Our cell-culture customers need a reusable benchtop stirred bioreactor with a glass vessel, for batches of up to 0.5 L.
It works beside our control tower, which supplies power, gas and feeds, and a circulator, which supplies tempered water.

1. Run any batch from 0.25 to 0.5 L, with at least 0.7 L of closed room in all, for foam.
2. Stir watery broth at up to 1,400 rpm and break up the gas fed into it.
3. Hold the broth anywhere from 10 to 70 °C. The circulator gives at most 0.5 bar, through hoses of 8 mm bore.
4. Take 0.5 L/min of gas. The tower limits it to 0.5 bar, which the closed vessel must bear if the exhaust blocks. No more than 50 mL may evaporate in three days at 37 °C. Gas and cooling-water hoses have 4 mm bore.
5. Accept two 12 x 120 mm electrodes with PG13.5 threads, an M10 x 1 temperature probe, a plain 6 mm level probe, two feeds (3.5 mm hose) and a sample outlet. Keep one M10 x 1 opening for a later baffle.
6. Read turbidity through the glass, at any batch size.
7. Survive steam at 121 °C, assembled, in a basket 250 mm across and 410 mm high. Electrical items may come off first.
8. Open for cleaning, and shed its electrical items, without tools.
9. Weigh no more than 8 kg empty, as one person carries it.
10. Fit the tower's size 0B push-pull leads: four contacts for 24 V, five for 5 V. They must not be interchangeable.
11. Cost no more than EUR 1,800 to make, without probes, at 300 a year.
12. The maker is a small stainless-steel machining and welding shop. It can pay for a few small moulds, but not for casting or press tools. Its glassblower holds lengths to ±1 mm, though flat faces can be ground closer.

---

**What the numbers ask for**

- **Room.** In a 90 mm bore, 0.5 L stands 79 mm deep and 0.25 L 40 mm. A depth of 140.5 mm leaves 0.83 L under the lid, before the fittings take their share.
- **Pressure.** 0.5 bar on the 108.4 mm outer edge of the lid's seal lifts with 0.05 MPa x 9,230 mm² = 460 N.
- **Stirring.** A 34 mm six-blade disc turbine (power number about 5) at 23.3 rev/s takes 5 x 1,000 x 23.3³ x 0.034⁵ = 2.9 W, or 20 mN m. The shaft's two seals add perhaps 10 to 20.
- **Evaporation.** Gas saturated at 37 °C carries 0.044 g/L. Three days at 0.5 L/min lose 95 g, so the exhaust needs cooling. Leaving at 15 °C it would lose 28 g.

**Choosing the layout**

| Question | Chosen | Rejected, and why |
|---|---|---|
| Tempering | Water jacket fused round the vessel | Coil in the broth: takes two more ports, is hard to clean and crowds the light path |
| Carrying the glass | Hung by its flange | Standing on its floor: ±1 mm of glass length would swamp the seal's 0.8 mm squeeze |
| Clamping the lid | Nuts that stop on their studs | Nuts that press freely: 1 N m on M6 gives 1 / (0.2 x 0.006) = 830 N each, 2,500 N in all on the glass |
| Drive | From above, through a lip seal | Magnetic coupling: costs magnets and needs bearings in the broth |
| Exhaust cooler | Leaning out 25° | Upright and centred on its port: overlaps the motor cover by 3 mm. At 45° its tip stands 151 mm from the axis, outside the basket |

**Sealing on glass without crushing it**

A 304 horseshoe plate on four posts carries the flange on a 90 Shore EPDM cushion. The glass enters from the front, lifted over the cushion's 2.5 mm rim, which then keeps it in place.

Three cap nuts bottom on the studs' ends and fix the lid 0.8 mm above the glass. With a 2.4 mm groove, the 4 mm silicone ring is squeezed to 3.2 mm, or 20%. More torque loads only nut and stud. The glass bears the ring's force, estimated at 350 N.

Six dimensions set that gap: stud, nut floor, groove and cushion seat at ±0.05, cushion ±0.15, flange ±0.1. Their root sum of squares is ±0.21 mm, giving 15 to 25%. If all add up, it is 9 to 31%. The flange is therefore ground to thickness, while the glass's length stays free.

The vessel's flat floors are 4 mm thick. As a clamped plate, the jacket floor sees 0.75 x 0.05 x (55/4)² = 7 MPa, ignoring help from its round corner. At 3 mm it would see 12.6 MPa, too much for lasting tension in glass. The usual limit for borosilicate 3.3 is also 7 MPa, so 4 mm has no margin: the floor must be thickened, or its least thickness agreed with the glassblower.

**A shaft that stays sterile when the motor leaves**

The 6 mm 316L shaft runs in two sealed bearings 26 mm apart. With the turbine at its lowest, 128 mm below the lower bearing, the end's stiffness is about 14.6 N/mm. With 34 g there (27 of turbine, 7 as the shaft's share), √(14,600 / 0.034) = 655 rad/s, or 6,300 rpm in air. That is far above running speed.

A twin-lip PTFE seal shuts the vessel, and a weep hole above it shows leaks. A top seal keeps steam out from above; at the weep hole the lower bearing relies on its own seal.

The housing's own ring lies below its M22 thread and keeps it dry, so the housing stays in for cleaning. A ring above the thread would leave it wet, and the turbine bars the housing's way out.

The motor drops onto the housing. Its chisel-edged tongue finds its way between six pointed jaws, a pin takes the reaction in one of six keyways, and a thumb screw holds it down. No tool is needed.

**Gas in, moisture back**

A bent 6 mm tube forms a ring under the turbine. Its four 0.5 mm holes lie at 17 mm radius, right under the blade tips. Exhaust climbs a 10 mm tube through a water-filled shell, and condensate runs back down the slope.

Should the tower's limit fail while the exhaust is blocked, the glass could burst. Each vessel therefore needs a relief valve, not in the model yet, on a tee in the hose that feeds the gas ring. It is to open at 0.5 bar; how far the pressure climbs while it vents the tower's greatest flow is to be tested.

**Looking past the stirrer**

Two identical modules slide on the posts and face each other. Each sends one infrared beam and receives the other's. The beams pass 7.5 mm either side of the axis, just clear of every pipe and probe. At about 72 mm above the bench they pass between gas ring and turbine, below the surface of even 0.25 L.

**Pieces and how they are made**

| Pieces | Material | Process and what it asks |
|---|---|---|
| Base, support | 304 | Laser-cut 10 mm plate, milled and drilled; one thickness, round inside corners |
| Posts, studs, bearing spacer, motor neck | 304 | Turned; thread reliefs |
| Lid, lid nuts, housing, shaft, fittings | 316L | Turned, then milled where needed; stock thread sizes |
| Gas ring, cooler, feeds, turbine | 316L | Bent, sawn, turned or laser-cut pieces, TIG-welded before seals go on |
| Vessel | Borosilicate 3.3 | Glass lathe, annealed, flange ground; even walls |
| Cushion | EPDM | Moulded; draft |
| Module shell, cover | PA6-GF30 | Injection-moulded; draft, even walls |
| Motor flange, cover, cap | 6061-T6 | Turned; cover and cap anodised |
| Jaw coupling | 316L hub, acetal tongue | Turned and milled |
| Tube clamps | PEEK | Turned, slit |
| Handles | 304 | Bent from 10 mm rod, drilled |
| Thumb screw | Brass | Turned, chromed |
| Sensor boards | FR4 | Machine-placed |

The cost aim keeps the metal to plate, bar and tube. Only three pieces need moulds: at 300 sets a year, the two module pieces and the cushion repay them.

Bought: the 24 V, 30 W, 70 mN m motor, bearings, seals, O-rings, probes, knobs, feet, sockets, lamps, filter glasses, the cooler's water elbow, the gas hose's relief valve with its tee (both still to be drawn), circlips, the motor's pin, nuts, threaded inserts and screws.

**Putting it together**

1. Screw the posts to the base; add feet, support, studs and handles.
2. Glue in the cushion and seat the glass.
3. Weld turbine, feeds, gas ring and cooler.
4. Build the shaft into its housing and screw that into the lid; fit turbine, gas ring and ports.
5. Lower the lid, tighten its nuts, add probes and cooler, and leak-test.
6. Build and mount motor unit and modules.

**Against the brief**

| Need | Verdict |
|---|---|
| 1. Batch and room | Room met: 0.83 L less about 0.05 L of fittings leaves 0.78 L, against 0.7. At 0.25 L the lowered blades reach 40.8 mm above the floor and the surface about 42 mm, so they are only just covered; to be tested. If they draw air, turbine and gas ring must go lower, on a longer shaft |
| 2. Stirring | Torque met: about 40 of 70 mN m. Gas break-up to be tested |
| 3. Tempering | The 8 mm hoses fit the 10.4 mm olives. The jacket reaches above the 0.5 L mark, but its floor has no margin at 0.5 bar (see above); 10 to 70 °C to be tested |
| 4. Gas, pressure, evaporation | The 4 mm hoses fit their 4.8 and 5 mm tails. Evaporation, proof pressure and relief valve to be tested |
| 5. Probes and ports | Met: ten ports, one spare |
| 6. Turbidity | The path is clear at both ends of the range. Readings to be tested, since bubbles cross the beams |
| 7. Steam and basket | Fits the 250 x 410 mm basket: 219 mm across, 368 mm high. Seals and bearings to be tested in steam |
| 8. No tools | Met for opening and for the electrical items: hand nuts, thumb screw, knobs. Missed for cleaning: taking the lid's fittings apart needs spanners |
| 9. Mass | Met: 6.8 of 8 kg. The base's 135 mm opening alone saves 1.1 kg |
| 10. Leads | Not interchangeable: four contacts with key A, five with key G. The buyer must say whether the tower's leads have these keys |
| 11. Cost | Not costed; plate, bar and tube, shared fittings and the lip seal serve it. All pieces must be priced against EUR 1,800 before release |
| 12. Maker | Met: three small moulds, no casting or press tools |

One thing I don't accept. The model still has the fault and lacks the change named here:

- The M10 threads and the feeds' nuts lie on the wet side of their rings, so those pieces come out for cleaning, and that takes spanners. Before release, they must come out and seal again by bare hand. To be worked out are finger grips, with neighbours' centres as close as 17 mm, and whether a hand's torque seals them at 0.5 bar.

Also unsolved:

- The cushion is open in front, so at 0.5 bar the ring's squeeze there may fall to an estimated 13%. That is from 20%; from the tolerances' low ends, 15 and 9%, it would fall to about 8 and 2%. The flange needs a removable support across the front, or the gap tighter tolerances.

design.py (build123d, millimetres) builds the pieces and their assembly, and ends with product, the parts list, where each made piece names the folder of its shop programs. Its other words: bodies: what moves as one, the first standing still; joins: how the copies of a body hold; joints: a tree, each at 0 in the pose drawn; after: joints that move first; holds_by: the pair that keeps a setting, or hand, or load; flexible: thin and springy; followers: pushed along until they touch; cables: drawn only; order: each copy with the way it comes from, and how far; show: about six seconds of the product at work; comes_out: pulls right out; pushed: stays until it is moved on; bends: pressed aside as the other moves; yearly: how many are made in a year; spec: the ratings, loads, sizes and flows of such a product; fills: oil, gas, sand, potting or vacuum in a vessel, not drawn; tolerances: datums, sizes and fits that matter, by piece. Part 1 of 3:

FILE: design.py
"""Jacketed glass stirred bioreactor vessel, 0.5 L, in its stand, with motor, condenser, probes and two optical modules."""
from math import acos, atan2, cos, degrees, hypot, pi, radians, sin, sqrt, tan

from build123d import *


# Turned pieces are lists of (diameter, z) or (diameter, z, chamfer); grooves are (diameter, from, to);
# threads are (diameter, pitch, from, to).

WELD_PLAY = 0.3  # where a laser-cut edge slips over or into what it is welded to

# Stand
STAND, STAND_SIDE, STAND_CORNER, PLATE, PLATE_EDGE = 185, 120, 5, 10, 0.7
OPENING = 135
FOOT_D, FOOT_H, FOOT_X, FOOT_Y = 12, 2, 68, 56
FOOT_STEM_D, FOOT_STEM_L, FOOT_HOLE, FOOT_HOLE_DEPTH = 6.4, 6, 6, 7  # pushed in, as the stand goes into the autoclave
POST_D, POST_L, POST_X, POST_Y = 10, 149, 84, 55
SPIGOT_D, SPIGOT_L, SET_Z = 6, 8, 4
POST = [(POST_D, 0, 0.3), (POST_D, POST_L, 0.3), (SPIGOT_D - 0.1, POST_L), (SPIGOT_D - 0.1, POST_L + SPIGOT_L, 0.3)]
POST_GROOVE = (5, POST_L + SET_Z - 2.1, POST_L + SET_Z + 2.1)  # takes the set screw's tip
POST_THREAD = (5, 0.8, 0, 12)
THROAT, THROAT_Y, MOUTH, ARM_Y, NOTCH_X, NOTCH_Y = 102, 30, 104, 70, 74, 29
HANDLE_D, HANDLE_X, HANDLE_Y, HANDLE_H, HANDLE_BEND, HANDLE_SCREW_Z = 10, 88, 39.5, 61.5, 10, 5
HANDLE_REACH = hypot(HANDLE_X - POST_X, HANDLE_Y - POST_Y)  # each screw points at its post, so that drill and tap pass the far ear
STUD_R, STUD_ANGLES, STUD_L, STUD_POINT = 71, (90, 210, 330), 31, 4
NUT_FLOOR = 12  # the nuts' flat floors stop on the studs' dog points, so the glass bears only what its O-ring presses
STUD = [(5, -8, 0.5), (5, 0), (6, 0), (6, STUD_L - STUD_POINT - 1), (4.5, STUD_L - STUD_POINT), (4.5, STUD_L, 0.3)]
STUD_RELIEF, STUD_THREADS = (3.9, -1.6, 0), [(5, 0.8, -8, -1.6), (6, 1, STUD_L - STUD_POINT, 16)]  # the foot goes in to its shoulder with thread locker
CUSHION_ID, CUSHION_OD, CUSHION_T, CUSHION_SEAT, CUSHION_SQUEEZE = 100, 122, 2, 1.7, 0.1  # a horseshoe of 90 Shore A under the flange
CUSHION_RIM_D, CUSHION_RIM = 116, 2.5  # its rim reaches round the flange's back and past its widest line, and keeps the glass in its place
NUT = [(14, 0, 0.4), (14, 10), (20, 10, 0.6), (20, 29, 1.5)]
NUT_GRIP, NUT_GRIP_Z, NUT_GRIP_R, NUT_THREAD = 12, 17, 2, (6, 1, 0, 10)

# Vessel, from the face of its flange
BORE, GLASS, DEPTH, FLOOR_R = 90, 3, 140.5, 8
JACKET, JACKET_WALL, JACKET_H, JACKET_R, SHOULDER_Z, SHOULDER_DROP = 115, 2.5, 163.5, 12, -41.5, 5
FLANGE_T, NECK_WALL, FLOOR_T = 12, 4, 4  # the neck and the flat floors are thicker than the walls, for the clamp and 0.5 bar
NOZZLE_Z, NOZZLE_BORE = (-146, -58), 5  # water in, water out
NOZZLE = [(11, 0), (11, 6), (9, 10), (10.4, 12), (8.6, 17), (10.4, 19), (7.6, 26)]  # olive for 8 mm hose
MARKS_ML, MARK_ANGLE, MARK_ARC, MARK_R, MARK_DEPTH = (300, 400, 500), -116, 10, 0.5, 0.2

# Lid, from its top face
LID_D, LID_RIM, LID_T, LID_BOSS, LID_SLOT = 160, 6, 16, 88, 6.6
LID = [(LID_BOSS, -LID_T, 1), (LID_BOSS, -LID_RIM), (LID_D, -LID_RIM, 0.5), (LID_D, 0, 1)]
LID_RING, LID_GROOVE_W, LID_GROOVE_H = (98, 4), 5.2, 2.4  # silicone of 50 Shore A: 20% squeeze, 350 N, with the nuts at their stops
LID_RING_FREE = (97, LID_RING[1])  # stretched onto its groove, so that it stays in the lifted lid
PORTS = {"level": (36, 32), "pH": (32.5, 72), "condenser": (34, 120), "harvest": (36, 157), "sparger": (28.5, 184),
         "feed 1": (36, 226), "feed 2": (36, 258), "temperature": (36, 286), "oxygen": (32.5, 329), "baffle": (36, 4)}
FEED_PORTS, TAPPED_PORTS = ("feed 1", "feed 2"), ("harvest", "level", "temperature", "baffle")
SMALL_PORTS, FEED_PORT_HOLE = FEED_PORTS + TAPPED_PORTS, 8.4
PORT_THREAD, PORT_RING, PORT_SEAT = (10, 1), (10, 1.5), (14, 1.2)
HUB_THREAD, HUB_TAP, HUB_RING, HUB_SEAT = (22, 1.5), 11.25, (15, 2), 18.6  # the housing's ring seals in a bore below the thread, which stays dry
PG, PG_RING, PG_HOLE = (20.4, 1.41), (11, 2.5), 12.4  # PG13.5 port for a 12 mm electrode
VENT, VENT_RING, VENT_LEDGE = (16, 2), (9.5, 1.5), 14.5  # M16 x 2 condenser port
WELL_DEPTH, PG_TAP, VENT_TAP = 12.5, 10.3, 9.5  # bottoming taps; their lead of one and a half pitches lies below the mates' threads
SPARGER_HOLE, SPARGER_LEAD_IN, SPARGER_RING = 8.2, 0.5, (5.5, 1.5)
STEM_AF, STEM_POCKET, STEM_POCKET_H = 10, (13, 10.1, 2.5), 2  # the flats of the sparger's stem lie in a pocket, which holds its ring under the turbine

# Drive, from the top face of the lid
SHAFT_D, SHAFT_END, SHAFT_TOP, SHAFT_FLAT = 6, -109, 67.5, 0.5
HUB_BORE = 5.6  # the shaft's ends are thinner, so that their flats pass the seals' lips untouched
BEARING_D, BEARING_W, BEARING_Z = 19, 6, (15, 41)  # 626, sealed on both sides, with steam-proof grease
SEAL_D, SEAL_W, SEAL_Z = 16, 7, 5
WEEP_D, WEEP_ANGLE = 2, 90  # drains the room between seal and bearing, and shows a leak
TOP_SEAL_W, TOP_SEAL_Z = 5, BEARING_Z[1] + BEARING_W + 1  # shuts the housing against steam while the motor is off
HOUSING_D, HOUSING_H, SEAT_D, SEAT_TOP, LOCK_Z = 30, 34, 24, 57, 44
KEYWAYS, KEYWAY_W, KEYWAY_Z = 6, 3, TOP_SEAL_Z + TOP_SEAL_W  # one takes the motor's pin, and all drain the top seal
HOUSING = [(HUB_SEAT - 0.1, -LID_T, 0.3), (HUB_SEAT - 0.1, -9), (HUB_THREAD[0], -9, 1), (HUB_THREAD[0], 0), (HOUSING_D, 0, 0.3), (HOUSING_D, HOUSING_H, 0.6), (SEAT_D - 0.06, HOUSING_H), (SEAT_D - 0.06, SEAT_TOP, 1)]
HOUSING_BORE = [(12, -LID_T), (12, SEAL_Z), (SEAL_D, SEAL_Z), (SEAL_D, BEARING_Z[0] - 1.5), (SEAL_D + 0.8, BEARING_Z[0]),
                (BEARING_D, BEARING_Z[0]), (BEARING_D, SEAT_TOP, 0.5)]
HOUSING_RELIEF, HOUSING_GROOVE, HOUSING_THREAD = (19.7, -3, 0), (15.4, -15, -12.4), (*HUB_THREAD, -9, -3)
LOCK_GROOVE = (22.6, LOCK_Z - 2.5, LOCK_Z + 2.5)  # takes the thumb screw's tip
CLIP_GROOVE = (20, BEARING_Z[1] + BEARING_W, BEARING_Z[1] + BEARING_W + 1.1)  # DIN 472
SHAFT_GROOVES = [(5.7, BEARING_Z[0] - 0.8, BEARING_Z[0]), (5.7, CLIP_GROOVE[1], CLIP_GROOVE[1] + 0.8)]  # DIN 471
SHAFT = [(HUB_BORE - 0.03, SHAFT_END, 0.4), (HUB_BORE - 0.03, -72), (SHAFT_D, -70), (SHAFT_D, 55), (HUB_BORE - 0.03, 57), (HUB_BORE - 0.03, SHAFT_TOP, 0.4)]
SPANNER_D, SPANNER_DEPTH, SPANNER_Z = 4, 2.5, 21
SPACER_L = BEARING_Z[1] - BEARING_Z[0] - BEARING_W
SPACER, SPACER_BORE = [(BEARING_D - 0.1, 0), (BEARING_D - 0.1, SPACER_L)], [(16, 0), (16, SPACER_L)]
# The coupling finds its own way in: the motor's chisel-edged tongue slides down between six pointed jaws and turns the free rotor
JAW_D, JAW_HUB_L, JAW_L, JAWS, JAW_SLOT, JAW_POINT, COUPLING_Z = 15, 10, 11, 6, 3, 60, 68
JAW_SLOPE = tan(radians(JAW_POINT / 2))
JAW_HUB = [(JAW_D, -JAW_HUB_L, 0.4), (JAW_D, JAW_L)]
TONGUE_T, TONGUE_L, TONGUE_EDGE, TONGUE_GAP, TONGUE_HUB_L, TONGUE_FLOOR = 2.6, 11.5, 0.2, 0.5, 13, 2.5
TONGUE, TONGUE_SCREW, TONGUE_SCREW_Z = [(JAW_D, -TONGUE_HUB_L, 0.4), (JAW_D, TONGUE_L)], (3, 0.5), -7.5
TURBINE_D, TURBINE_Z, DISC_D, DISC_T, TURBINE_SCREW_Z = 34, -98, 25, 1.5, 10
TURBINE_HUB = [(DISC_D, -DISC_T / 2), (DISC_D, DISC_T / 2), (15, DISC_T / 2), (15, 16, 0.6)]
TURBINE_TRAVEL = [-12, 8]  # at its lowest it is covered by 0.25 L
BLADES, BLADE_L, BLADE_H, BLADE_T = 6, 8.5, 7, 1
SHAFT_FLATS = [(TURBINE_Z + TURBINE_SCREW_Z + sum(TURBINE_TRAVEL) / 2, TURBINE_TRAVEL[1] - TURBINE_TRAVEL[0] + 4),
               (COUPLING_Z - JAW_HUB_L / 2, 6)]  # middle and length

# Motor unit: the neck from its lower rim, the rest from the top of the neck
BELL_D, BELL_H, NECK_D, NECK_L, NECK_BORE_D = 32, 23, 25, 58, 20
NECK = [(BELL_D, 0, 0.6), (BELL_D, BELL_H), (NECK_D, BELL_H + 5), (NECK_D, NECK_L)]
NECK_BORE = [(SEAT_D, 0, 0.5), (SEAT_D, SEAT_TOP - HOUSING_H + 0.5), (NECK_BORE_D, SEAT_TOP - HOUSING_H + 0.5), (NECK_BORE_D, NECK_L)]
THUMB_ANGLE, NECK_SCREW_ANGLE, NECK_SCREW_Z = 203, 270, -4
PIN_D, PIN_L, PIN_ANGLE, PIN_Z = 2.5, 6, THUMB_ANGLE - 180, (KEYWAY_Z + SEAT_TOP) / 2  # takes the motor's torque
THUMB = [(4, 0, 0.5), (4, 14.5), (15, 14.5, 0.6), (15, 20.5, 0.6)]
THUMB_THREAD, NECK_SCREW = (4, 0.7, 0, 12), (2.5, 0.45)
COVER_D, COVER_L, COVER_THREAD, MOUNT_T, MOTOR_Z = 42, 78, (39, 1, 0, 7), 4, 10
MOTOR_D, MOTOR_L, MOTOR_PILOT, MOTOR_PCD, MOTOR_SHAFT_L = 36, 54, 16, 30, 19.5
MOUNT = [(NECK_BORE_D - 0.05, -8, 0.4), (NECK_BORE_D - 0.05, 0), (COVER_D, 0, 0.6), (COVER_D, MOUNT_T), (COVER_THREAD[0], MOUNT_T), (COVER_THREAD[0], MOTOR_Z, 0.6)]
MOUNT_BORE = [(MOTOR_PILOT, -8), (MOTOR_PILOT, MOTOR_Z)]
MOUNT_GROOVES = [(19, NECK_SCREW_Z - 1.6, NECK_SCREW_Z + 1.6), (37.5, MOUNT_T, MOUNT_T + 2)]  # set screw's seat, thread relief
MOUNT_THREAD = (*COVER_THREAD[:2], MOTOR_Z, MOUNT_T + 2)
# The cover is a tube that goes on first, with thread locker; the leads are soldered through its open top, and the cap turns nothing
COVER, COVER_BORE_D, COVER_TOP_THREAD = [(COVER_D, 0), (COVER_D, COVER_L)], 37.9, (*COVER_THREAD[:2], COVER_L, COVER_L - 5.5)
MOTOR_CAP = [(COVER_THREAD[0], -5, 0.6), (COVER_THREAD[0], 0), (COVER_D, 0), (COVER_D, 1, 0.6)]
MOTOR_CAP_RELIEF, MOTOR_CAP_THREAD = (37.5, -1.2, 0), (*COVER_THREAD[:2], -5, -1.2)
MOTOR_SOCKET_Z, SOCKET_SPOT = 66.5, (10.5, 0.7)
SOCKET_THREAD, SOCKET_D, SOCKET_L, SOCKET_TAIL, SOCKET_PIN = (9, 0.6), 10, 12.5, 5, 3  # push-pull panel socket, size 0B
SOCKET_HOLE, SOCKET_BORE, SOCKET_NUT = 9.1, 7, (11, 2)
SOCKET_PIN_R, MOTOR_CONTACTS, MODULE_CONTACTS = 1.3, 4, 5  # with other keys too: the 24 V lead fits no 5 V module

# Fittings, from the top face of the lid
FITTING_D, FITTING_FLANGE, FITTING_AF, FITTING_H = 16, 2, 12, 9
FITTING_RELIEF, FITTING_THREAD = (8.4, -2, 0), (*PORT_THREAD, -12, -2)
GLAND_AF, GLAND_H = 13, 26
GLAND_FLOOR, GLAND_HOLE, GLAND_WELL, GLAND_RING, GLAND_ROOM = 7.5, 6.2, 8.3, (5.7, 1.5), 2.5  # the well squeezes the ring on the tube
# The screw, its head clear of the body, drives a slit ferrule into a cone above the ring and so clamps the tube
FERRULE_D, FERRULE_TIP, FERRULE_L, FERRULE_CONE, FERRULE_SLIT = 8.9, 8.1, 4.5, 40, 1
FERRULE_Z, FERRULE_TAPER, GLAND_CORE = GLAND_FLOOR + GLAND_ROOM, 2 * tan(radians(FERRULE_CONE / 2)), PORT_THREAD[0] - PORT_THREAD[1]
FERRULE = [(FERRULE_TIP, 0), (FERRULE_D, (FERRULE_D - FERRULE_TIP) / FERRULE_TAPER), (FERRULE_D, FERRULE_L)]
GLAND_BORE = [(GLAND_WELL, GLAND_FLOOR), *[(d, FERRULE_Z + (d - FERRULE_TIP) / FERRULE_TAPER) for d in (GLAND_WELL, GLAND_CORE)], (GLAND_CORE, GLAND_H)]
GLAND_THREAD = (*PORT_THREAD, GLAND_H, FERRULE_Z + FERRULE_L)
GLAND_SCREW = [(8.8, 0), (8.8, 2.5), (10, 3.1), (10, 12.5), (12.5, 12.5, 0.5), (12.5, 21.5, 0.5)]
GLAND_SCREW_RELIEF, GLAND_SCREW_THREAD = (8.4, 10.5, 12.5), (*PORT_THREAD, 2.5, 10.5)
PIPE_D, PIPE_WALL, HARVEST_END, HARVEST_TOP = 6, 1, -143, 47
FEED_D, FEED_BORE, FEED_END, FEED_TOP, FEED_TURN = 4.5, 2.1, -46, 39, 239
FEED_THREAD = (8, 1.25, -LID_T - 8.5, -LID_T + 2)  # a nut under the lid locks each feed with its branch turned outward
FEED_BODY = [(FEED_THREAD[0], FEED_THREAD[2], 0.7), (FEED_THREAD[0], 0), (FITTING_D, 0), (FITTING_D, FITTING_H)]
BRANCH_Z, BRANCH_ANGLE, BRANCH_L = 15, 35, 25  # two hoses go on 12 each before they meet
BARB_D, BARB_L, BARB_NECK = 3.7, 2.5, 5  # for 3.5 mm hose and a tie
FEED_HOLE, PIPE_HOLE = FEED_D + 0.1, PIPE_D + 0.1
STEM_SEAT = STEM_POCKET_H - LID_T
STEM = [(12, STEM_SEAT - 7, 0.5), (12, STEM_SEAT), (8, STEM_SEAT), (8, 8.5, 0.7), (5, 8.5), (5, 19.5, 0.4)]
STEM_GROOVE, STEM_THREAD, STEM_BORE, STEM_SOCKET = (5.8, -11, -9), (8, 1.25, 8.5, -2), 3, 3
SPARGER_Z, SPARGER_HALF, SPARGER_BEND, SPARGER_TAIL, SPARGER_JET = -126, 17, 10, 10, 0.5
SPARGER_PLUG = [(PIPE_D - 2 * PIPE_WALL - 0.2, -3, 0.3), (PIPE_D - 2 * PIPE_WALL - 0.2, 0), (PIPE_D, 0), (PIPE_D, 1.5)]

# Condenser, along its leaning axis from the corner of the gas tube
GAS_D, GAS_WALL, GAS_BEND, LEAN, LEAN_Z = 10, 1.5, 20, 25, 23
GAS_BORE, GAS_HOLE = GAS_D - 2 * GAS_WALL, GAS_D + 0.2
SHELL_D, SHELL_WALL, SHELL_FROM, SHELL_TO, CAP_T, SHELL_OFFSET, SHELL_TURN = 32, 1.5, 35, 142, 3, 7, -18
COLLAR_AF, COLLAR_L = 14, 7
UPPER_CAP_D, UPPER_CAP_T, UPPER_CAP_SOCKET = SHELL_D - 2 * SHELL_WALL - 0.2, 9, 2  # welded to the gas tube before the shell slides over it
UPPER_CAP = [(UPPER_CAP_D, -UPPER_CAP_T), (UPPER_CAP_D, 0)]
GAS_OUT, WATER_OUT, WATER_IN = (SHELL_OFFSET, 0), (-6, 5), (-7.5, -5)
NIPPLE_AF, NIPPLE_HEX, NIPPLE_BORE = 10, 6, 3
NIPPLE_THREAD, NIPPLE_RELIEF, NIPPLE_RING, NIPPLE_SEAT = (6, 0.75, -6.5, -1.5), (4.9, -1.5, 0), (6, 1), (8.8, 0.8)  # screwed in after welding
NIPPLE = [(NIPPLE_THREAD[0], NIPPLE_THREAD[2], 0.5), (NIPPLE_THREAD[0], 0), (12, 0, 1), (12, NIPPLE_HEX, 1), (5, NIPPLE_HEX), (5, 23, 0.4)]  # for 4 mm hose
ELBOW_THREAD, ELBOW_D, ELBOW_H, ELBOW_BORE, ELBOW_TURN = (5, 0.8, -CAP_T, 0), 9, 6, 2.5, -50  # the water inlet; its tail points to the back
ELBOW_TAIL = [(3.8, 0), (3.8, 12), (4.8, 12), (3.6, 16)]
VENT_SCREW, VENT_SCREW_THREAD, VENT_SCREW_AF, VENT_SCREW_HEX = [(VENT[0], 0, 1.3), (VENT[0], 20.5, 0.8)], (*VENT, 0, 9.5), 14, 11.5
# The gas tube is welded into the thrust ring, in its bore; the screw clamps the ring's spigot to the ledge, which sets the O-ring's squeeze
THRUST_D, THRUST_T, THRUST_SOCKET, THRUST_Z = 13.5, 4.5, 3.5, 0.8 * VENT_RING[1] - WELL_DEPTH
THRUST = [(GAS_D, -VENT_LEDGE - THRUST_Z, 0.3), (GAS_D, 0), (THRUST_D, 0), (THRUST_D, THRUST_T)]

# Optical module: x along the side of the stand, y up, z outward from the rim of the shell
MODULE_X, MODULE_Z, MODULE_TRAVEL = 74.5, 135.5, [-91.5, 6]  # it slides on the posts, from the base to the support
CASE_L, CASE_H, CASE_DEPTH, CASE_WALL, CASE_EDGE, DRAFT = 67, 39, 25.5, 2.5, 1.5, 1
EAR_L, EAR_H, EAR_DEPTH, EAR_RUN, EAR_BLEND = 140, 22, 20.5, 7, 10
POST_DEPTH, SLOT_W, SLOT_PLAY = POST_X - MODULE_X, 11, 0.2  # both slots' play is less than an ear springs under its knob, so that either knob holds alone
SLOT_FROM, SLOT_DRAFT = POST_Y - POST_D / 2 - SLOT_PLAY, tan(radians(DRAFT))
KNOB_BOSS, KNOB_BOSS_L, KNOB_HOLE, KNOB_RECESS = (16, 13), 7, 5.5, 9
POCKET_X, POCKET_L, POCKETS = 65, 5.2, ((-7.4, 2.8, 18), (0, 8.4, 13.3), (0, 3.4, 18), (7.4, 2.8, 18))  # y, width, depth; the wide one holds the M5 nut
KNOB_D, KNOB_H, KNOB_STUD, KNOB_FLUTES = 28, 12, 20, 24
LAMP_X, LAMP_Y, LAMP_D, LAMP_LEAD = 8, 8.5, 5, 2.54
CASE_SCREW_X, CASE_COVER_T, WINDOW_D, SOCKET_Z = 41, 2.5, 3, 6.4
# Through the inner windows each module shines at the other, on the two free lines beside the shaft; the outer ones read the room's light
BEAM_X, AMBIENT_X = 7.5, 13.5
WINDOWS = [side * x for x in (BEAM_X, AMBIENT_X) for side in (-1, 1)]
PANE_D, PANE_T, PANE_SEAT, SLEEVE_D, EMITTER_ROOM, DETECTOR_ROOM = 4, 1, 4.2, 8.4, 5.8, 4.7  # a sleeve for each diode, up to the board, shut by a filter glass
BOARD_L, BOARD_H, BOARD_T, BOARD_Y, BOARD_Z, BOARD_HOLE_X, BOARD_HOLE = 56, 25, 1.6, 3, 10, 23, 2.4
WIRE_PITCH, WIRE_Y = 3.6, -5.5

# Heights above the bench
BASE_TOP = FOOT_H + PLATE
SUPPORT_Z = BASE_TOP + POST_L
SUPPORT_TOP = SUPPORT_Z + PLATE
GLASS_TOP = SUPPORT_TOP - CUSHION_SEAT + CUSHION_T - CUSHION_SQUEEZE + FLANGE_T
LID_TOP = SUPPORT_TOP + STUD_L - NUT_FLOOR
LID_GAP = LID_TOP - LID_RIM - GLASS_TOP

UP = (Align.CENTER, Align.CENTER, Align.MIN)
DOWN = (Align.CENTER, Align.CENTER, Align.MAX)
CUT = Mode.SUBTRACT
OVER = Rot(180, 0, 0)
CORNERS = [(-1, -1), (1, -1), (1, 1), (-1, 1)]
POSTS = [(sx * POST_X, sy * POST_Y) for sx, sy in CORNERS]
FEET = [(sx * FOOT_X, sy * FOOT_Y) for sx, sy in CORNERS]
FLANK = degrees(atan2(STAND_SIDE, STAND) + acos(STAND / hypot(STAND, STAND_SIDE)))  # where a straight flank meets the round front
SET_ANGLES = [degrees(atan2(sy * sin(radians(FLANK)), sx * cos(radians(FLANK)))) for sx, sy in CORNERS]


def polar(r, angle):
    return r * cos(radians(angle)), r * sin(radians(angle))


def radial(r, angle, z):
    """A place at radius r whose z axis points outward."""
    return Rot(0, 0, angle) * Pos(r, 0, z) * Rot(0, 90, 0)


def contour(points):
    """The (radius, z) corners of a turned outline, with its chamfers."""
    ends = [(points[0][0] + 1, points[0][1]), *points, (points[-1][0] + 1, points[-1][1])]
    out = []
    for before, (d, z, *edge), after in zip(ends, ends[1:], ends[2:]):
        for other in (before, after) if edge else [None]:
            if other is None:
                out.append((d / 2, z))
            elif other[1] == z:
                out.append((d / 2 + edge[0] * (-1 if other not in points or other[0] < d else 1), z))
            else:
                out.append((d / 2, z + edge[0] * (1 if other[1] > z else -1)))
    return out


def bore_contour(points):
    """The same for a bore, whose chamfers open outward."""
    return [(-r, z) for r, z in contour([(-d, *rest) for d, *rest in points])]


def section(outline, bore=None, grooves=()):
    """Half the section of a turned piece, in the XZ plane."""
    outside = contour(outline)
    inside = bore_contour(bore) if bore else [(0, outside[0][1]), (0, outside[-1][1])]
    with BuildSketch(Plane.XZ) as half:
        Polygon(*outside, *inside[::-1], align=None)
        for d, z0, z1 in grooves:
            with Locations((d / 2, z0)):
                Rectangle(LID_D, z1 - z0, align=Align.MIN, mode=CUT)
    return half.sketch


def rounded(points):
    """A face in the XZ plane through (r, z) or (r, z, radius) corners."""
    with BuildSketch(Plane.XZ) as face:
        Polygon(*[p[:2] for p in points], align=None)
        for r, z, radius in (p for p in points if len(p) == 3):
            fillet(face.vertices().sort_by_distance((r, z, 0))[0], radius)
    return face.sketch


def drilled(d, z0, z1, tap=None):
    """A blind hole from z0 to z1 with the drill's point; tap is a thread at its mouth."""
    way = 1 if z1 > z0 else -1
    mouth = [(tap[0] / 2, z0), (tap[0] / 2, tap[3]), (d / 2, tap[3])] if tap else [(d / 2, z0)]
    return rounded([(0, z0), *mouth, (d / 2, z1), (0, z1 + way * d / 2 / tan(radians(70)))])


def tapped(thread):
    """A blind tapped hole, drilled three pitches past the thread."""
    d, pitch, z0, z1 = thread
    return drilled(d - pitch, z0, z1 + (3 if z1 > z0 else -3) * pitch, thread)


def flats(af, z0, z1):
    """What is milled away to leave a hexagon."""
    with BuildSketch(Plane.XY.offset(z0)) as waste:
        Circle(af)
        RegularPolygon(af / 2, 6, major_radius=False, mode=CUT)
    return Solid.extrude(waste.face().moved(Pos(0, 0, z0 - waste.face().center().Z)), (0, 0, z1 - z0))


def plate_outline():
    x, y = polar(STAND / 2, FLANK)
    with BuildSketch() as outline:
        Circle(STAND / 2)
        Polygon((STAND / 2, -STAND_SIDE / 2), (STAND / 2, STAND_SIDE / 2), (x, y), (-x, y),
                (-STAND / 2, STAND_SIDE / 2), (-STAND / 2, -STAND_SIDE / 2), (-x, -y), (x, -y), align=None)
        fillet([v for v in outline.vertices() if abs(abs(v.Y) - STAND_SIDE / 2) < 0.01], STAND_CORNER)
    return outline.sketch


def support_outline():
    """A horseshoe, open to the front, with a notch for each handle."""
    leg_x, leg_y = HANDLE_X - HANDLE_D / 2, HANDLE_Y + HANDLE_D / 2
    notch = [(STAND, leg_y), (leg_x, leg_y), (leg_x, HANDLE_Y - HANDLE_D / 2), (NOTCH_X, NOTCH_Y)]
    notch += [(x, -y) for x, y in notch[::-1]]
    throat = [(MOUTH / 2, -ARM_Y), (THROAT / 2, -THROAT_Y), (THROAT / 2, 0)]
    with BuildSketch() as outline:
        add(plate_outline())
        Circle(THROAT / 2, mode=CUT)
        Polygon(*throat, *[(-x, y) for x, y in throat[::-1]], align=None, mode=CUT)
        with Locations((0, -ARM_Y)):
            Rectangle(STAND, STAND, align=(Align.CENTER, Align.MAX), mode=CUT)
        for side in (1, -1):
            Polygon(*[(side * x, side * y) for x, y in notch], align=None, mode=CUT)
        for x, y, r in ((leg_x, leg_y, HANDLE_D / 2), (NOTCH_X, NOTCH_Y, 6), (MOUTH / 2, ARM_Y, 2)):
            fillet([v for v in outline.vertices() if hypot(abs(v.X) - x, abs(v.Y) - y) < 0.01], r)
    return outline.sketch


def handle_screw_axis(sx, sy):
    """At the middle of a handle's leg, pointing away from its post."""
    return Pos(sx * HANDLE_X, sy * HANDLE_Y) * radial(0, degrees(atan2(sy * (HANDLE_Y - POST_Y), sx * (HANDLE_X - POST_X))), HANDLE_SCREW_Z)


def make_base():
    with BuildPart() as base:
        with BuildSketch():
            add(plate_outline())
            Circle(OPENING / 2, mode=CUT)
        extrude(amount=PLATE)
        chamfer(base.edges().group_by(Axis.Z)[-1], PLATE_EDGE)
        with Locations(*[Location((x, y, 0), (180, 0, 0)) for x, y in POSTS]):
            CounterSinkHole(5.5 / 2, 11.2 / 2, counter_sink_angle=90)  # for M5
        with Locations(*FEET):
            add(Solid.revolve(drilled(FOOT_HOLE, 0, FOOT_HOLE_DEPTH).face(), 360, Axis.Z), mode=CUT)
    return base.part


def make_post():
    with BuildPart() as post:
        revolve(section(POST, grooves=[POST_GROOVE]), Axis.Z)
        revolve(tapped(POST_THREAD), Axis.Z, mode=CUT)
    return post.part


def make_support():
    with BuildPart() as support:
        extrude(support_outline(), PLATE)
        chamfer(support.edges().group_by(Axis.Z)[-1], PLATE_EDGE)
        with Locations((0, 0, PLATE)):
            Hole(CUSHION_OD / 2 + 0.3, CUSHION_SEAT)
        with Locations(*[polar(STUD_R, a) for a in STUD_ANGLES]):
            Cylinder(STUD_THREADS[0][0] / 2, PLATE, align=UP, mode=CUT)
        with Locations(*POSTS):
            Cylinder(SPIGOT_D / 2, SPIGOT_L + 0.5, align=UP, mode=CUT)
        with Locations(*[Pos(*p) * radial(0, a, SET_Z) for p, a in zip(POSTS, SET_ANGLES)]):
            Cylinder(2, PLATE, align=UP, mode=CUT)
        with Locations(*[handle_screw_axis(*corner) for corner in CORNERS]):  # M4, through into the post's socket
            Cylinder(2, HANDLE_REACH, align=DOWN, mode=CUT)
    return support.part


HANDLE_PATH = [(0, -HANDLE_Y, 0), (0, -HANDLE_Y, HANDLE_H), (0, HANDLE_Y, HANDLE_H), (0, HANDLE_Y, 0)]
HANDLE_HOLES = [Pos(-HANDLE_X, 0) * handle_screw_axis(1, side) for side in (-1, 1)]


def make_handle():
    with BuildPart() as handle:
        with BuildLine():
            FilletPolyline(*HANDLE_PATH, radius=HANDLE_BEND)
        with BuildSketch(Location((0, -HANDLE_Y, 0))):
            Circle(HANDLE_D / 2)
        sweep()
        with Locations(*HANDLE_HOLES):
            Cylinder(4.3 / 2, 2 * HANDLE_D, mode=CUT)
    return handle.part


def make_stud():
    with BuildPart() as stud:
        revolve(section(STUD, grooves=[STUD_RELIEF]), Axis.Z)
    return stud.part


def make_lid_nut():
    with BuildPart() as nut:
        revolve(section(NUT), Axis.Z)
        Cylinder((NUT_THREAD[0] - NUT_THREAD[1]) / 2, NUT_FLOOR, align=UP, mode=CUT)
        Cylinder(NUT_THREAD[0] / 2, NUT_THREAD[3], align=UP, mode=CUT)
        with BuildSketch(Plane.XZ):
            with Locations(*[(side * (NUT_GRIP / 2 + 10), NUT_GRIP_Z + 10) for side in (-1, 1)]):
                RectangleRounded(20, 20, NUT_GRIP_R)
        extrude(amount=20, both=True, mode=CUT)
    return nut.part


def make_cushion():
    inner, outer, top = CUSHION_ID / 2, CUSHION_OD / 2, CUSHION_T + CUSHION_RIM
    with BuildPart() as cushion:
        revolve(rounded([(inner, 0), (outer, 0), (outer - 0.1, top, 0.8), (CUSHION_RIM_D / 2 + 0.1, top, 0.8), (CUSHION_RIM_D / 2, CUSHION_T),
                         (inner + 1.5, CUSHION_T), (inner, CUSHION_T / 2)]), Axis.Z)
        Box(CUSHION_ID + 0.2, CUSHION_OD, 2 * top, align=(Align.CENTER, Align.MAX, Align.MIN), mode=CUT)
    return cushion.part


WALL_R, NECK_R = BORE / 2 + GLASS, BORE / 2 + NECK_WALL
GLASS_OUTSIDE = [(0, -JACKET_H), (JACKET / 2, -JACKET_H, JACKET_R), (JACKET / 2, SHOULDER_Z - SHOULDER_DROP, 8), (NECK_R, SHOULDER_Z, 3),
                 (NECK_R, -FLANGE_T, 3), (JACKET / 2, -FLANGE_T, 1), (JACKET / 2, 0, 1), (0, 0)]
GLASS_ROOM = [(0, -DEPTH), (BORE / 2, -DEPTH, FLOOR_R), (BORE / 2, 2), (0, 2)]
JACKET_ROOM = [(0, FLOOR_T - JACKET_H), (JACKET / 2 - JACKET_WALL, FLOOR_T - JACKET_H, JACKET_R - JACKET_WALL),
               (JACKET / 2 - JACKET_WALL, SHOULDER_Z - SHOULDER_DROP - 1.5, 8 - JACKET_WALL), (WALL_R, SHOULDER_Z - 2.8, 1.5),
               (WALL_R, -DEPTH - FLOOR_T, FLOOR_R + GLASS), (0, -DEPTH - FLOOR_T)]
NOZZLE_ROOT = JACKET / 2 - 1.5
CORNER_LOSS = pi * (BORE - FLOOR_R / 2) * FLOOR_R**2 * (1 - pi / 4)  # what the round floor takes from the volume
MARK_Z = [(1000 * ml + CORNER_LOSS) / (pi * BORE**2 / 4) - DEPTH for ml in MARKS_ML]


def make_vessel():
    with BuildPart() as vessel:
        revolve(rounded(GLASS_OUTSIDE), Axis.Z)
        for z in NOZZLE_Z:
            add(radial(NOZZLE_ROOT, 90, z) * Solid.revolve(section(NOZZLE).face(), 360, Axis.Z))
            with Locations(radial(NOZZLE_ROOT - 3, 90, z)):
                Cylinder(NOZZLE_BORE / 2, 40, align=UP, mode=CUT)
        revolve(rounded(GLASS_ROOM), Axis.Z, mode=CUT)
        revolve(rounded(JACKET_ROOM), Axis.Z, mode=CUT)
        with BuildSketch(Plane.XZ.rotated((0, 0, MARK_ANGLE))):  # volume marks, on the jacket's outside
            with Locations(*[(JACKET / 2 + MARK_R - MARK_DEPTH, z) for z in MARK_Z]):
                Circle(MARK_R)
        revolve(axis=Axis.Z, revolution_arc=MARK_ARC, mode=CUT)
    return vessel.part


def port(name):
    return polar(*PORTS[name])


def stem_pocket():
    with BuildSketch() as pocket:
        with Locations(port("sparger")):
            RectangleRounded(*STEM_POCKET)
    return pocket.sketch


def make_lid():
    with BuildPart() as lid:
        revolve(section(LID), Axis.Z)
        with BuildSketch(Plane.XY.offset(-LID_RIM)):
            Circle(LID_RING[0] / 2 + LID_GROOVE_W)
            Circle(LID_RING[0] / 2, mode=CUT)
        extrude(amount=LID_GROOVE_H, mode=CUT)
        with BuildSketch():
            with PolarLocations(LID_D / 2, len(STUD_ANGLES), STUD_ANGLES[0]):
                SlotCenterToCenter(LID_D - 2 * STUD_R, LID_SLOT)
        extrude(amount=-LID_RIM, mode=CUT)
        Hole(HUB_THREAD[0] / 2, HUB_TAP)
        with Locations((0, 0, -HUB_TAP)):  # the cone leads the housing's ring into its bore
            CounterSinkHole(HUB_SEAT / 2, (HUB_THREAD[0] - HUB_THREAD[1]) / 2, counter_sink_angle=90)
        with Locations(*map(port, TAPPED_PORTS)):
            CounterBoreHole(PORT_THREAD[0] / 2, PORT_SEAT[0] / 2, PORT_SEAT[1])
        with Locations(*map(port, FEED_PORTS)):
            CounterBoreHole(FEED_PORT_HOLE / 2, PORT_SEAT[0] / 2, PORT_SEAT[1])
        with Locations(port("pH"), port("oxygen")):
            CounterBoreHole(PG_HOLE / 2, 19 / 2, WELL_DEPTH)
            Hole(PG[0] / 2, PG_TAP)
        with Locations(port("condenser")):
            CounterBoreHole(GAS_BORE / 2, GAS_HOLE / 2, VENT_LEDGE)
            Hole((VENT[0] - VENT[1]) / 2, WELL_DEPTH)
            Hole(VENT[0] / 2, VENT_TAP)
        extrude(Pos(0, 0, -LID_T) * stem_pocket(), STEM_POCKET_H, mode=CUT)
        with Locations(Pos(*port("sparger"), STEM_SEAT) * OVER):
            CounterSinkHole(SPARGER_HOLE / 2, SPARGER_HOLE / 2 + SPARGER_LEAD_IN, counter_sink_angle=90)
    return lid.part


WEEP_AT = radial(HOUSING_D / 2, WEEP_ANGLE, SEAL_Z + SEAL_W + WEEP_D / 2)


def make_bearing_housing():
    with BuildPart() as housing:
        revolve(section(HOUSING, HOUSING_BORE, [HOUSING_GROOVE, HOUSING_RELIEF, LOCK_GROOVE]), Axis.Z)
        with Locations((0, 0, CLIP_GROOVE[1])):
            Cylinder(CLIP_GROOVE[0] / 2, CLIP_GROOVE[2] - CLIP_GROOVE[1], align=UP, mode=CUT)
        with Locations(*[radial(HOUSING_D / 2, a, SPANNER_Z) for a in range(0, 360, 90)]):
            Hole(SPANNER_D / 2, SPANNER_DEPTH)
        with Locations(WEEP_AT):
            Hole(WEEP_D / 2, HOUSING_D / 2)
        with BuildSketch(Plane.XY.offset(KEYWAY_Z)):
            with PolarLocations(SEAT_D / 2, KEYWAYS, PIN_ANGLE):
                Rectangle(SEAT_D / 2, KEYWAY_W)
        extrude(amount=SEAT_TOP - KEYWAY_Z, mode=CUT)
    return housing.part


def make_shaft():
    with BuildPart() as shaft:
        revolve(section(SHAFT, grooves=SHAFT_GROOVES), Axis.Z)
        for z, length in SHAFT_FLATS:
            with Locations((HUB_BORE / 2, 0, z)):
                Box(2 * SHAFT_FLAT, SHAFT_D, length, mode=CUT)
    return shaft.part


def make_bearing_spacer():
    with BuildPart() as spacer:
        revolve(section(SPACER, SPACER_BORE), Axis.Z)
    return spacer.part


JAW_ANGLES = [k * 360 / JAWS for k in range(JAWS // 2)]
JAW_MOUTH = JAW_D / 2 * sin(pi / JAWS)  # half the width of a slot between the jaws' points
JAW_FLANK = JAW_L - (JAW_MOUTH - JAW_SLOT / 2) / JAW_SLOPE


def make_jaw_hub():
    slot = [(JAW_SLOT / 2, 0), (JAW_SLOT / 2, JAW_FLANK), (JAW_MOUTH + JAW_SLOPE, JAW_L + 1)]
    with BuildPart() as hub:
        revolve(section(JAW_HUB), Axis.Z)
        for angle in JAW_ANGLES:
            extrude(Rot(0, 0, angle + 90) * rounded([*slot, *[(-x, z) for x, z in slot[::-1]]]), JAW_D, both=True, mode=CUT)
        Hole(HUB_BORE / 2)
        with Locations(radial(0, 0, -JAW_HUB_L / 2)):
            Cylinder(2, JAW_D, align=UP, mode=CUT)
    return hub.part


def make_tongue():
    side = [(TONGUE_T / 2, 0), (JAW_D, 0), (JAW_D, TONGUE_L), (TONGUE_EDGE / 2, TONGUE_L), (TONGUE_T / 2, TONGUE_L - (TONGUE_T - TONGUE_EDGE) / 2 / JAW_SLOPE)]
    with BuildPart() as tongue:
        revolve(section(TONGUE), Axis.Z)
        for angle in (90, 270):
            extrude(Rot(0, 0, angle) * rounded(side), JAW_D, both=True, mode=CUT)
        with Locations((0, 0, -TONGUE_FLOOR)):
            Cylinder(SHAFT_D / 2, TONGUE_HUB_L, align=DOWN, mode=CUT)
        with Locations(radial(0, 0, TONGUE_SCREW_Z)):
            Cylinder(TONGUE_SCREW[0] / 2, JAW_D, align=UP, mode=CUT)
    return tongue.part


def make_turbine_hub():
    with BuildPart() as hub:
        revolve(section(TURBINE_HUB), Axis.Z)
        Hole(HUB_BORE / 2)
        with Locations(radial(0, 0, TURBINE_SCREW_Z)):
            Cylinder(2, DISC_D, align=UP, mode=CUT)
    return hub.part


def blade_outline():
    with BuildSketch() as blade:
        with Locations((TURBINE_D / 2, 0)):
            Rectangle(BLADE_L, BLADE_H, align=(Align.MAX, Align.CENTER))
        Rectangle(DISC_D, DISC_T + WELD_PLAY, mode=CUT)  # the notch slips over the disc
    return blade.sketch


def make_blade():
    with BuildPart() as blade:
        extrude(blade_outline(), BLADE_T)
    return blade.part


def make_motor_neck():
    with BuildPart() as neck:
        revolve(section(NECK, NECK_BORE), Axis.Z)
        with Locations(radial(0, THUMB_ANGLE, LOCK_Z - HOUSING_H)):
            Cylinder(THUMB_THREAD[0] / 2, BELL_D, align=UP, mode=CUT)
        with Locations(radial(0, NECK_SCREW_ANGLE, NECK_L + NECK_SCREW_Z)):
            Cylinder(NECK_SCREW[0] / 2, NECK_D, align=UP, mode=CUT)
        with Locations(radial(0, PIN_ANGLE, PIN_Z - HOUSING_H)):
            Cylinder(PIN_D / 2, BELL_D, align=UP, mode=CUT)
    return neck.part


def make_thumb_screw():
    with BuildPart() as screw:
        revolve(section(THUMB), Axis.Z)
    return screw.part


MOTOR_SCREWS = [polar(MOTOR_PCD / 2, a) for a in (30, 150, 270)]


def make_motor_flange():
    with BuildPart() as flange:
        revolve(section(MOUNT, MOUNT_BORE, MOUNT_GROOVES), Axis.Z)
        with Locations(*[Location((x, y, 0), (180, 0, 0)) for x, y in MOTOR_SCREWS]):
            CounterSinkHole(3.4 / 2, 6.8 / 2, MOTOR_Z, 90)
    return flange.part


def make_motor_cover():
    with BuildPart() as cover:
        revolve(section(COVER), Axis.Z)
        Hole(COVER_BORE_D / 2)
        for d, _, z0, z1 in (COVER_THREAD, COVER_TOP_THREAD):
            with Locations((0, 0, (z0 + z1) / 2)):
                Cylinder(d / 2, abs(z1 - z0), mode=CUT)
        with Locations(radial(COVER_D / 2, 90, MOTOR_SOCKET_Z)):
            CounterBoreHole(SOCKET_HOLE / 2, SOCKET_SPOT[0] / 2, SOCKET_SPOT[1], SOCKET_TAIL)
    return cover.part


def make_motor_cap():
    with BuildPart() as cap:
        revolve(section(MOTOR_CAP, grooves=[MOTOR_CAP_RELIEF]), Axis.Z)
    return cap.part


def fitting(height):
    """The outline of an M10 x 1 port fitting."""
    return [(PORT_THREAD[0], FITTING_THREAD[2], 0.6), (PORT_THREAD[0], 0), (FITTING_D, 0), (FITTING_D, height)]


def make_blind_plug():
    with BuildPart() as plug:
        revolve(section(fitting(FITTING_H), grooves=[FITTING_RELIEF]), Axis.Z)
        add(flats(FITTING_AF, FITTING_FLANGE, FITTING_H), mode=CUT)
    return plug.part


def make_feed_body():
    with BuildPart() as body:
        revolve(section(FEED_BODY), Axis.Z)
        add(flats(FITTING_AF, FITTING_FLANGE, FITTING_H), mode=CUT)
        Hole(FEED_HOLE / 2)
    return body.part


def tube(d, wall, z0, z1):
    with BuildPart() as length:
        with BuildSketch(Plane.XY.offset(z0)):
            Circle(d / 2)
            Circle(d / 2 - wall, mode=CUT)
        extrude(amount=z1 - z0)
    return length.part


def barbed(z0, z1):
    """The outline of a feed tube with a barb at z1, its bore, and the neck behind the barb."""
    return [(FEED_D, z0), (FEED_D, z1 - BARB_L), (BARB_D, z1)], [(FEED_BORE, z0), (FEED_BORE, z1)], [(BARB_D, z1 - BARB_L - BARB_NECK, z1 - BARB_L)]


FEED_HOLE_Z = BRANCH_Z + FEED_D / 2 / tan(radians(BRANCH_ANGLE))
SADDLE_AT = Rot(0, 180 - BRANCH_ANGLE, 0) * Pos(0, 0, 1)


def make_feed_tube():
    with BuildPart() as feed:
        revolve(section(*barbed(FEED_END, FEED_TOP)), Axis.Z)
        with Locations(radial(0, 0, FEED_HOLE_Z)):
            Cylinder(FEED_BORE / 2, FEED_D, align=UP, mode=CUT)
    return feed.part


def make_feed_branch():
    with BuildPart() as branch:
        revolve(section(*barbed(1, BRANCH_L)), Axis.Z)
        with Locations(SADDLE_AT):  # the saddle that sits on the feed tube
            Cylinder(FEED_HOLE / 2, 2 * BRANCH_L, mode=CUT)
    return branch.part


def make_gland_body():
    with BuildPart() as body:
        revolve(section(fitting(GLAND_H), grooves=[FITTING_RELIEF]), Axis.Z)
        add(flats(GLAND_AF, FITTING_FLANGE, GLAND_H), mode=CUT)
        revolve(section(GLAND_BORE), Axis.Z, mode=CUT)
        with Locations((0, 0, GLAND_H)):
            CounterBoreHole(GLAND_HOLE / 2, PORT_THREAD[0] / 2, GLAND_H - GLAND_THREAD[3])
    return body.part


def make_gland_ferrule():
    with BuildPart() as ferrule:
        revolve(section(FERRULE), Axis.Z)
        Hole(PIPE_D / 2)
        Box(FERRULE_D, FERRULE_SLIT, FERRULE_L, align=(Align.MIN, Align.CENTER, Align.MIN), mode=CUT)
    return ferrule.part


def make_gland_screw():
    with BuildPart() as screw:
        revolve(section(GLAND_SCREW, grooves=[GLAND_SCREW_RELIEF]), Axis.Z)
        Hole(GLAND_HOLE / 2)
    return screw.part


def make_harvest_pipe():
    return tube(PIPE_D, PIPE_WALL, HARVEST_END, HARVEST_TOP)


def make_sparger_stem():
    with BuildPart() as stem:
        revolve(section(STEM, grooves=[STEM_GROOVE]), Axis.Z)
        Hole(STEM_BORE / 2)
        with Locations((0, 0, STEM[0][1])):
            Cylinder(PIPE_HOLE / 2, STEM_SOCKET, align=UP, mode=CUT)
        with Locations(*[(0, side * STEM_AF, STEM_SEAT) for side in (-1, 1)]):
            Box(STEM_AF, STEM_AF, LID_T, align=DOWN, mode=CUT)
    return stem.part


# The sparger comes down at its port and runs round the axis in a rounded square.
SPARGER_LEAD = sqrt(PORTS["sparger"][0] ** 2 - SPARGER_HALF**2)
SPARGER_TURN = PORTS["sparger"][1] - degrees(atan2(-SPARGER_HALF, -SPARGER_LEAD))
SPARGER_PATH = [(-SPARGER_LEAD, -SPARGER_HALF, STEM[0][1] + STEM_SOCKET), *[(x, y, SPARGER_Z) for x, y in (
    (-SPARGER_LEAD, -SPARGER_HALF), (SPARGER_HALF, -SPARGER_HALF), (SPARGER_HALF, SPARGER_HALF), (-SPARGER_HALF, SPARGER_HALF),
    (-SPARGER_HALF, SPARGER_HALF - SPARGER_BEND - SPARGER_TAIL))]]
SPARGER_JETS = [(*polar(SPARGER_HALF, a), SPARGER_Z + PIPE_D / 2) for a in range(0, 360, 90)]


def bent_tube(path, radius, d, wall):
    with BuildPart() as bent:
        with BuildLine():
            FilletPolyline(*path, radius=radius)
        with BuildSketch(Location(path[0])):
            Circle(d / 2)
            Circle(d / 2 - wall, mode=CUT)
        sweep()
    return bent.part


def make_sparger_tube():
    with BuildPart() as sparger:
        add(bent_tube(SPARGER_PATH, SPARGER_BEND, PIPE_D, PIPE_WALL))
        with Locations(*SPARGER_JETS):
            Hole(SPARGER_JET / 2, PIPE_D / 2)
    return sparger.part


def make_sparger_plug():
    with BuildPart() as plug:
        revolve(section(SPARGER_PLUG), Axis.Z)
    return plug.part


GAS_L = SHELL_TO - UPPER_CAP_T + UPPER_CAP_SOCKET
GAS_PATH = [(0, 0, THRUST_Z + THRUST_T - THRUST_SOCKET), (0, 0, LEAN_Z), (GAS_L * sin(radians(LEAN)), 0, LEAN_Z + GAS_L * cos(radians(LEAN)))]


def make_gas_tube():
    return bent_tube(GAS_PATH, GAS_BEND, GAS_D, GAS_WALL)


def make_condenser_shell():
    return tube(SHELL_D, SHELL_WALL, SHELL_FROM, SHELL_TO)


def cap_outline():
    with BuildSketch() as cap:
        Circle(SHELL_D / 2)
        with Locations(GAS_OUT):
            Circle((GAS_D + WELD_PLAY) / 2, mode=CUT)
    return cap.sketch


def make_lower_cap():
    with BuildPart() as cap:
        extrude(cap_outline(), CAP_T)
        with Locations(WATER_IN):
            Hole(ELBOW_THREAD[0] / 2)
    return cap.part


def make_upper_cap():
    with BuildPart() as cap:
        revolve(section(UPPER_CAP), Axis.Z)
        with Locations(GAS_OUT, WATER_OUT):
            CounterBoreHole(NIPPLE_THREAD[0] / 2, NIPPLE_SEAT[0] / 2, NIPPLE_SEAT[1])
        with Locations((*GAS_OUT, -UPPER_CAP_T)):
            Cylinder(GAS_HOLE / 2, UPPER_CAP_SOCKET, align=UP, mode=CUT)
    return cap.part


def make_condenser_collar():
    with BuildPart() as collar:
        with BuildSketch():
            RegularPolygon(COLLAR_AF / 2, 6, major_radius=False)
            Circle(GAS_HOLE / 2, mode=CUT)
        extrude(amount=COLLAR_L)
    return collar.part


def make_nipple():
    with BuildPart() as nipple:
        revolve(section(NIPPLE, grooves=[NIPPLE_RELIEF]), Axis.Z)
        add(flats(NIPPLE_AF, 0, NIPPLE_HEX), mode=CUT)
        Hole(NIPPLE_BORE / 2)
    return nipple.part


def make_condenser_screw():
    with BuildPart() as screw:
        revolve(section(VENT_SCREW), Axis.Z)
        add(flats(VENT_SCREW_AF, VENT_SCREW_HEX, VENT_SCREW[-1][1]), mode=CUT)
        Hole(GAS_HOLE / 2)
    return screw.part


def make_thrust_ring():
    with BuildPart() as thrust:
        revolve(section(THRUST), Axis.Z)
        with Locations((0, 0, THRUST_T)):
            CounterBoreHole(GAS_BORE / 2, GAS_HOLE / 2, THRUST_SOCKET)
    return thrust.part


def case_outline(length, inset=0):
    """The module seen from the vessel: a box that blends into two ears."""
    lean = inset * tan(atan2(CASE_H - EAR_H, 2 * EAR_RUN) / 2)
    quarter = [(length / 2 - inset, EAR_H / 2 - inset, 3 - inset), (CASE_L / 2 + EAR_RUN - lean, EAR_H / 2 - inset, EAR_BLEND + inset),
               (CASE_L / 2 - lean, CASE_H / 2 - inset, 3.5 - inset)]
    return Plane.XZ.to_local_coords(rounded([(sx * x, sy * y, r) for sx, sy in CORNERS for x, y, r in quarter[::sx * sy]]))


def case_body(length, inset=0):
    lean = inset * tan(atan2(CASE_DEPTH - EAR_DEPTH, EAR_RUN) / 2)
    front = [(EAR_L, 0), (EAR_L, EAR_DEPTH - inset), (CASE_L / 2 + EAR_RUN - 2 - lean, EAR_DEPTH - inset, EAR_BLEND + inset), (CASE_L / 2 - 2 - lean, CASE_DEPTH - inset, 5 - inset)]
    with BuildPart() as body:
        extrude(case_outline(length, inset), CASE_DEPTH + 1, dir=(0, 0, 1), taper=DRAFT)
        extrude(rounded([*front, *[(-x, *rest) for x, *rest in front[::-1]]]), CASE_H, both=True, mode=Mode.INTERSECT)  # the ears stand back
        if not inset:
            fillet([e for e in body.edges() if e.bounding_box().min.Z > EAR_DEPTH - 1 and e.bounding_box().size.Y < EAR_H / 2 or e.center().X**2 > (EAR_L / 2 - 1) ** 2 and e.center().Z > EAR_DEPTH - 1], CASE_EDGE)
    return body.part


def knob_axis(side, x=0):
    return radial(x, 90 - 90 * side, POST_DEPTH)


SOCKET_PLACE = Pos(0, -CASE_H / 2, 0) * Rot(-DRAFT, 0, 0) * Pos(0, 0, SOCKET_Z) * Rot(90, 0, 0)

def case_hollow():
    """All that is open toward the cover: the room for the board, the slots for the posts and the pockets."""
    slot = [(SLOT_FROM - SLOT_DRAFT * POST_DEPTH, 0), (SLOT_FROM + SLOT_W + SLOT_DRAFT * POST_DEPTH, 0),
            (SLOT_FROM + SLOT_W - SLOT_DRAFT * POST_D / 2, POST_DEPTH + POST_D / 2, 2), (SLOT_FROM + SLOT_DRAFT * POST_D / 2, POST_DEPTH + POST_D / 2, 2)]
    with BuildPart() as hollow:
        add(case_body(2 * SLOT_FROM, CASE_WALL))
        for side in (-1, 1):
            extrude(rounded([(side * x, *rest) for x, *rest in slot]), EAR_H, both=True)
            for y, width, depth in POCKETS:
                with BuildSketch(Location((side * POCKET_X, y, 0))):
                    Rectangle(POCKET_L, width)
                extrude(amount=depth, taper=0.6)
            with Locations((side * CASE_SCREW_X, 0, 0)):  # boss for a heat-set insert
                Cone(3.3, 3.6, EAR_DEPTH - 1, align=UP, mode=CUT)
                Cone(3.5 / 2, 3.1 / 2, EAR_DEPTH - CASE_WALL, align=UP)
            with Locations((side * LAMP_X, LAMP_Y, CASE_DEPTH)):
                Cylinder(LAMP_D / 2 + 0.1, 2 * CASE_WALL + 1)
    return hollow.part


def make_module_shell():
    with BuildPart() as shell:
        add(case_body(EAR_L))
        add(case_hollow(), mode=CUT)
        for side in (-1, 1):
            with Locations(knob_axis(side, EAR_L / 2 - 1)):
                Cone(KNOB_BOSS[0] / 2, KNOB_BOSS[1] / 2, KNOB_BOSS_L + 1, align=UP)
            with Locations(knob_axis(side, EAR_L / 2 + KNOB_BOSS_L)):
                Cone(KNOB_RECESS / 2 - 0.15, KNOB_RECESS / 2, KNOB_BOSS_L, align=DOWN, mode=CUT)
                Hole(KNOB_HOLE / 2, EAR_L / 2 + KNOB_BOSS_L - POST_Y)
        with Locations(Location((0, -CASE_H / 2, SOCKET_Z), (90, 0, 0))):
            Hole(SOCKET_HOLE / 2 + 0.05, 2 * CASE_WALL)
    return shell.part
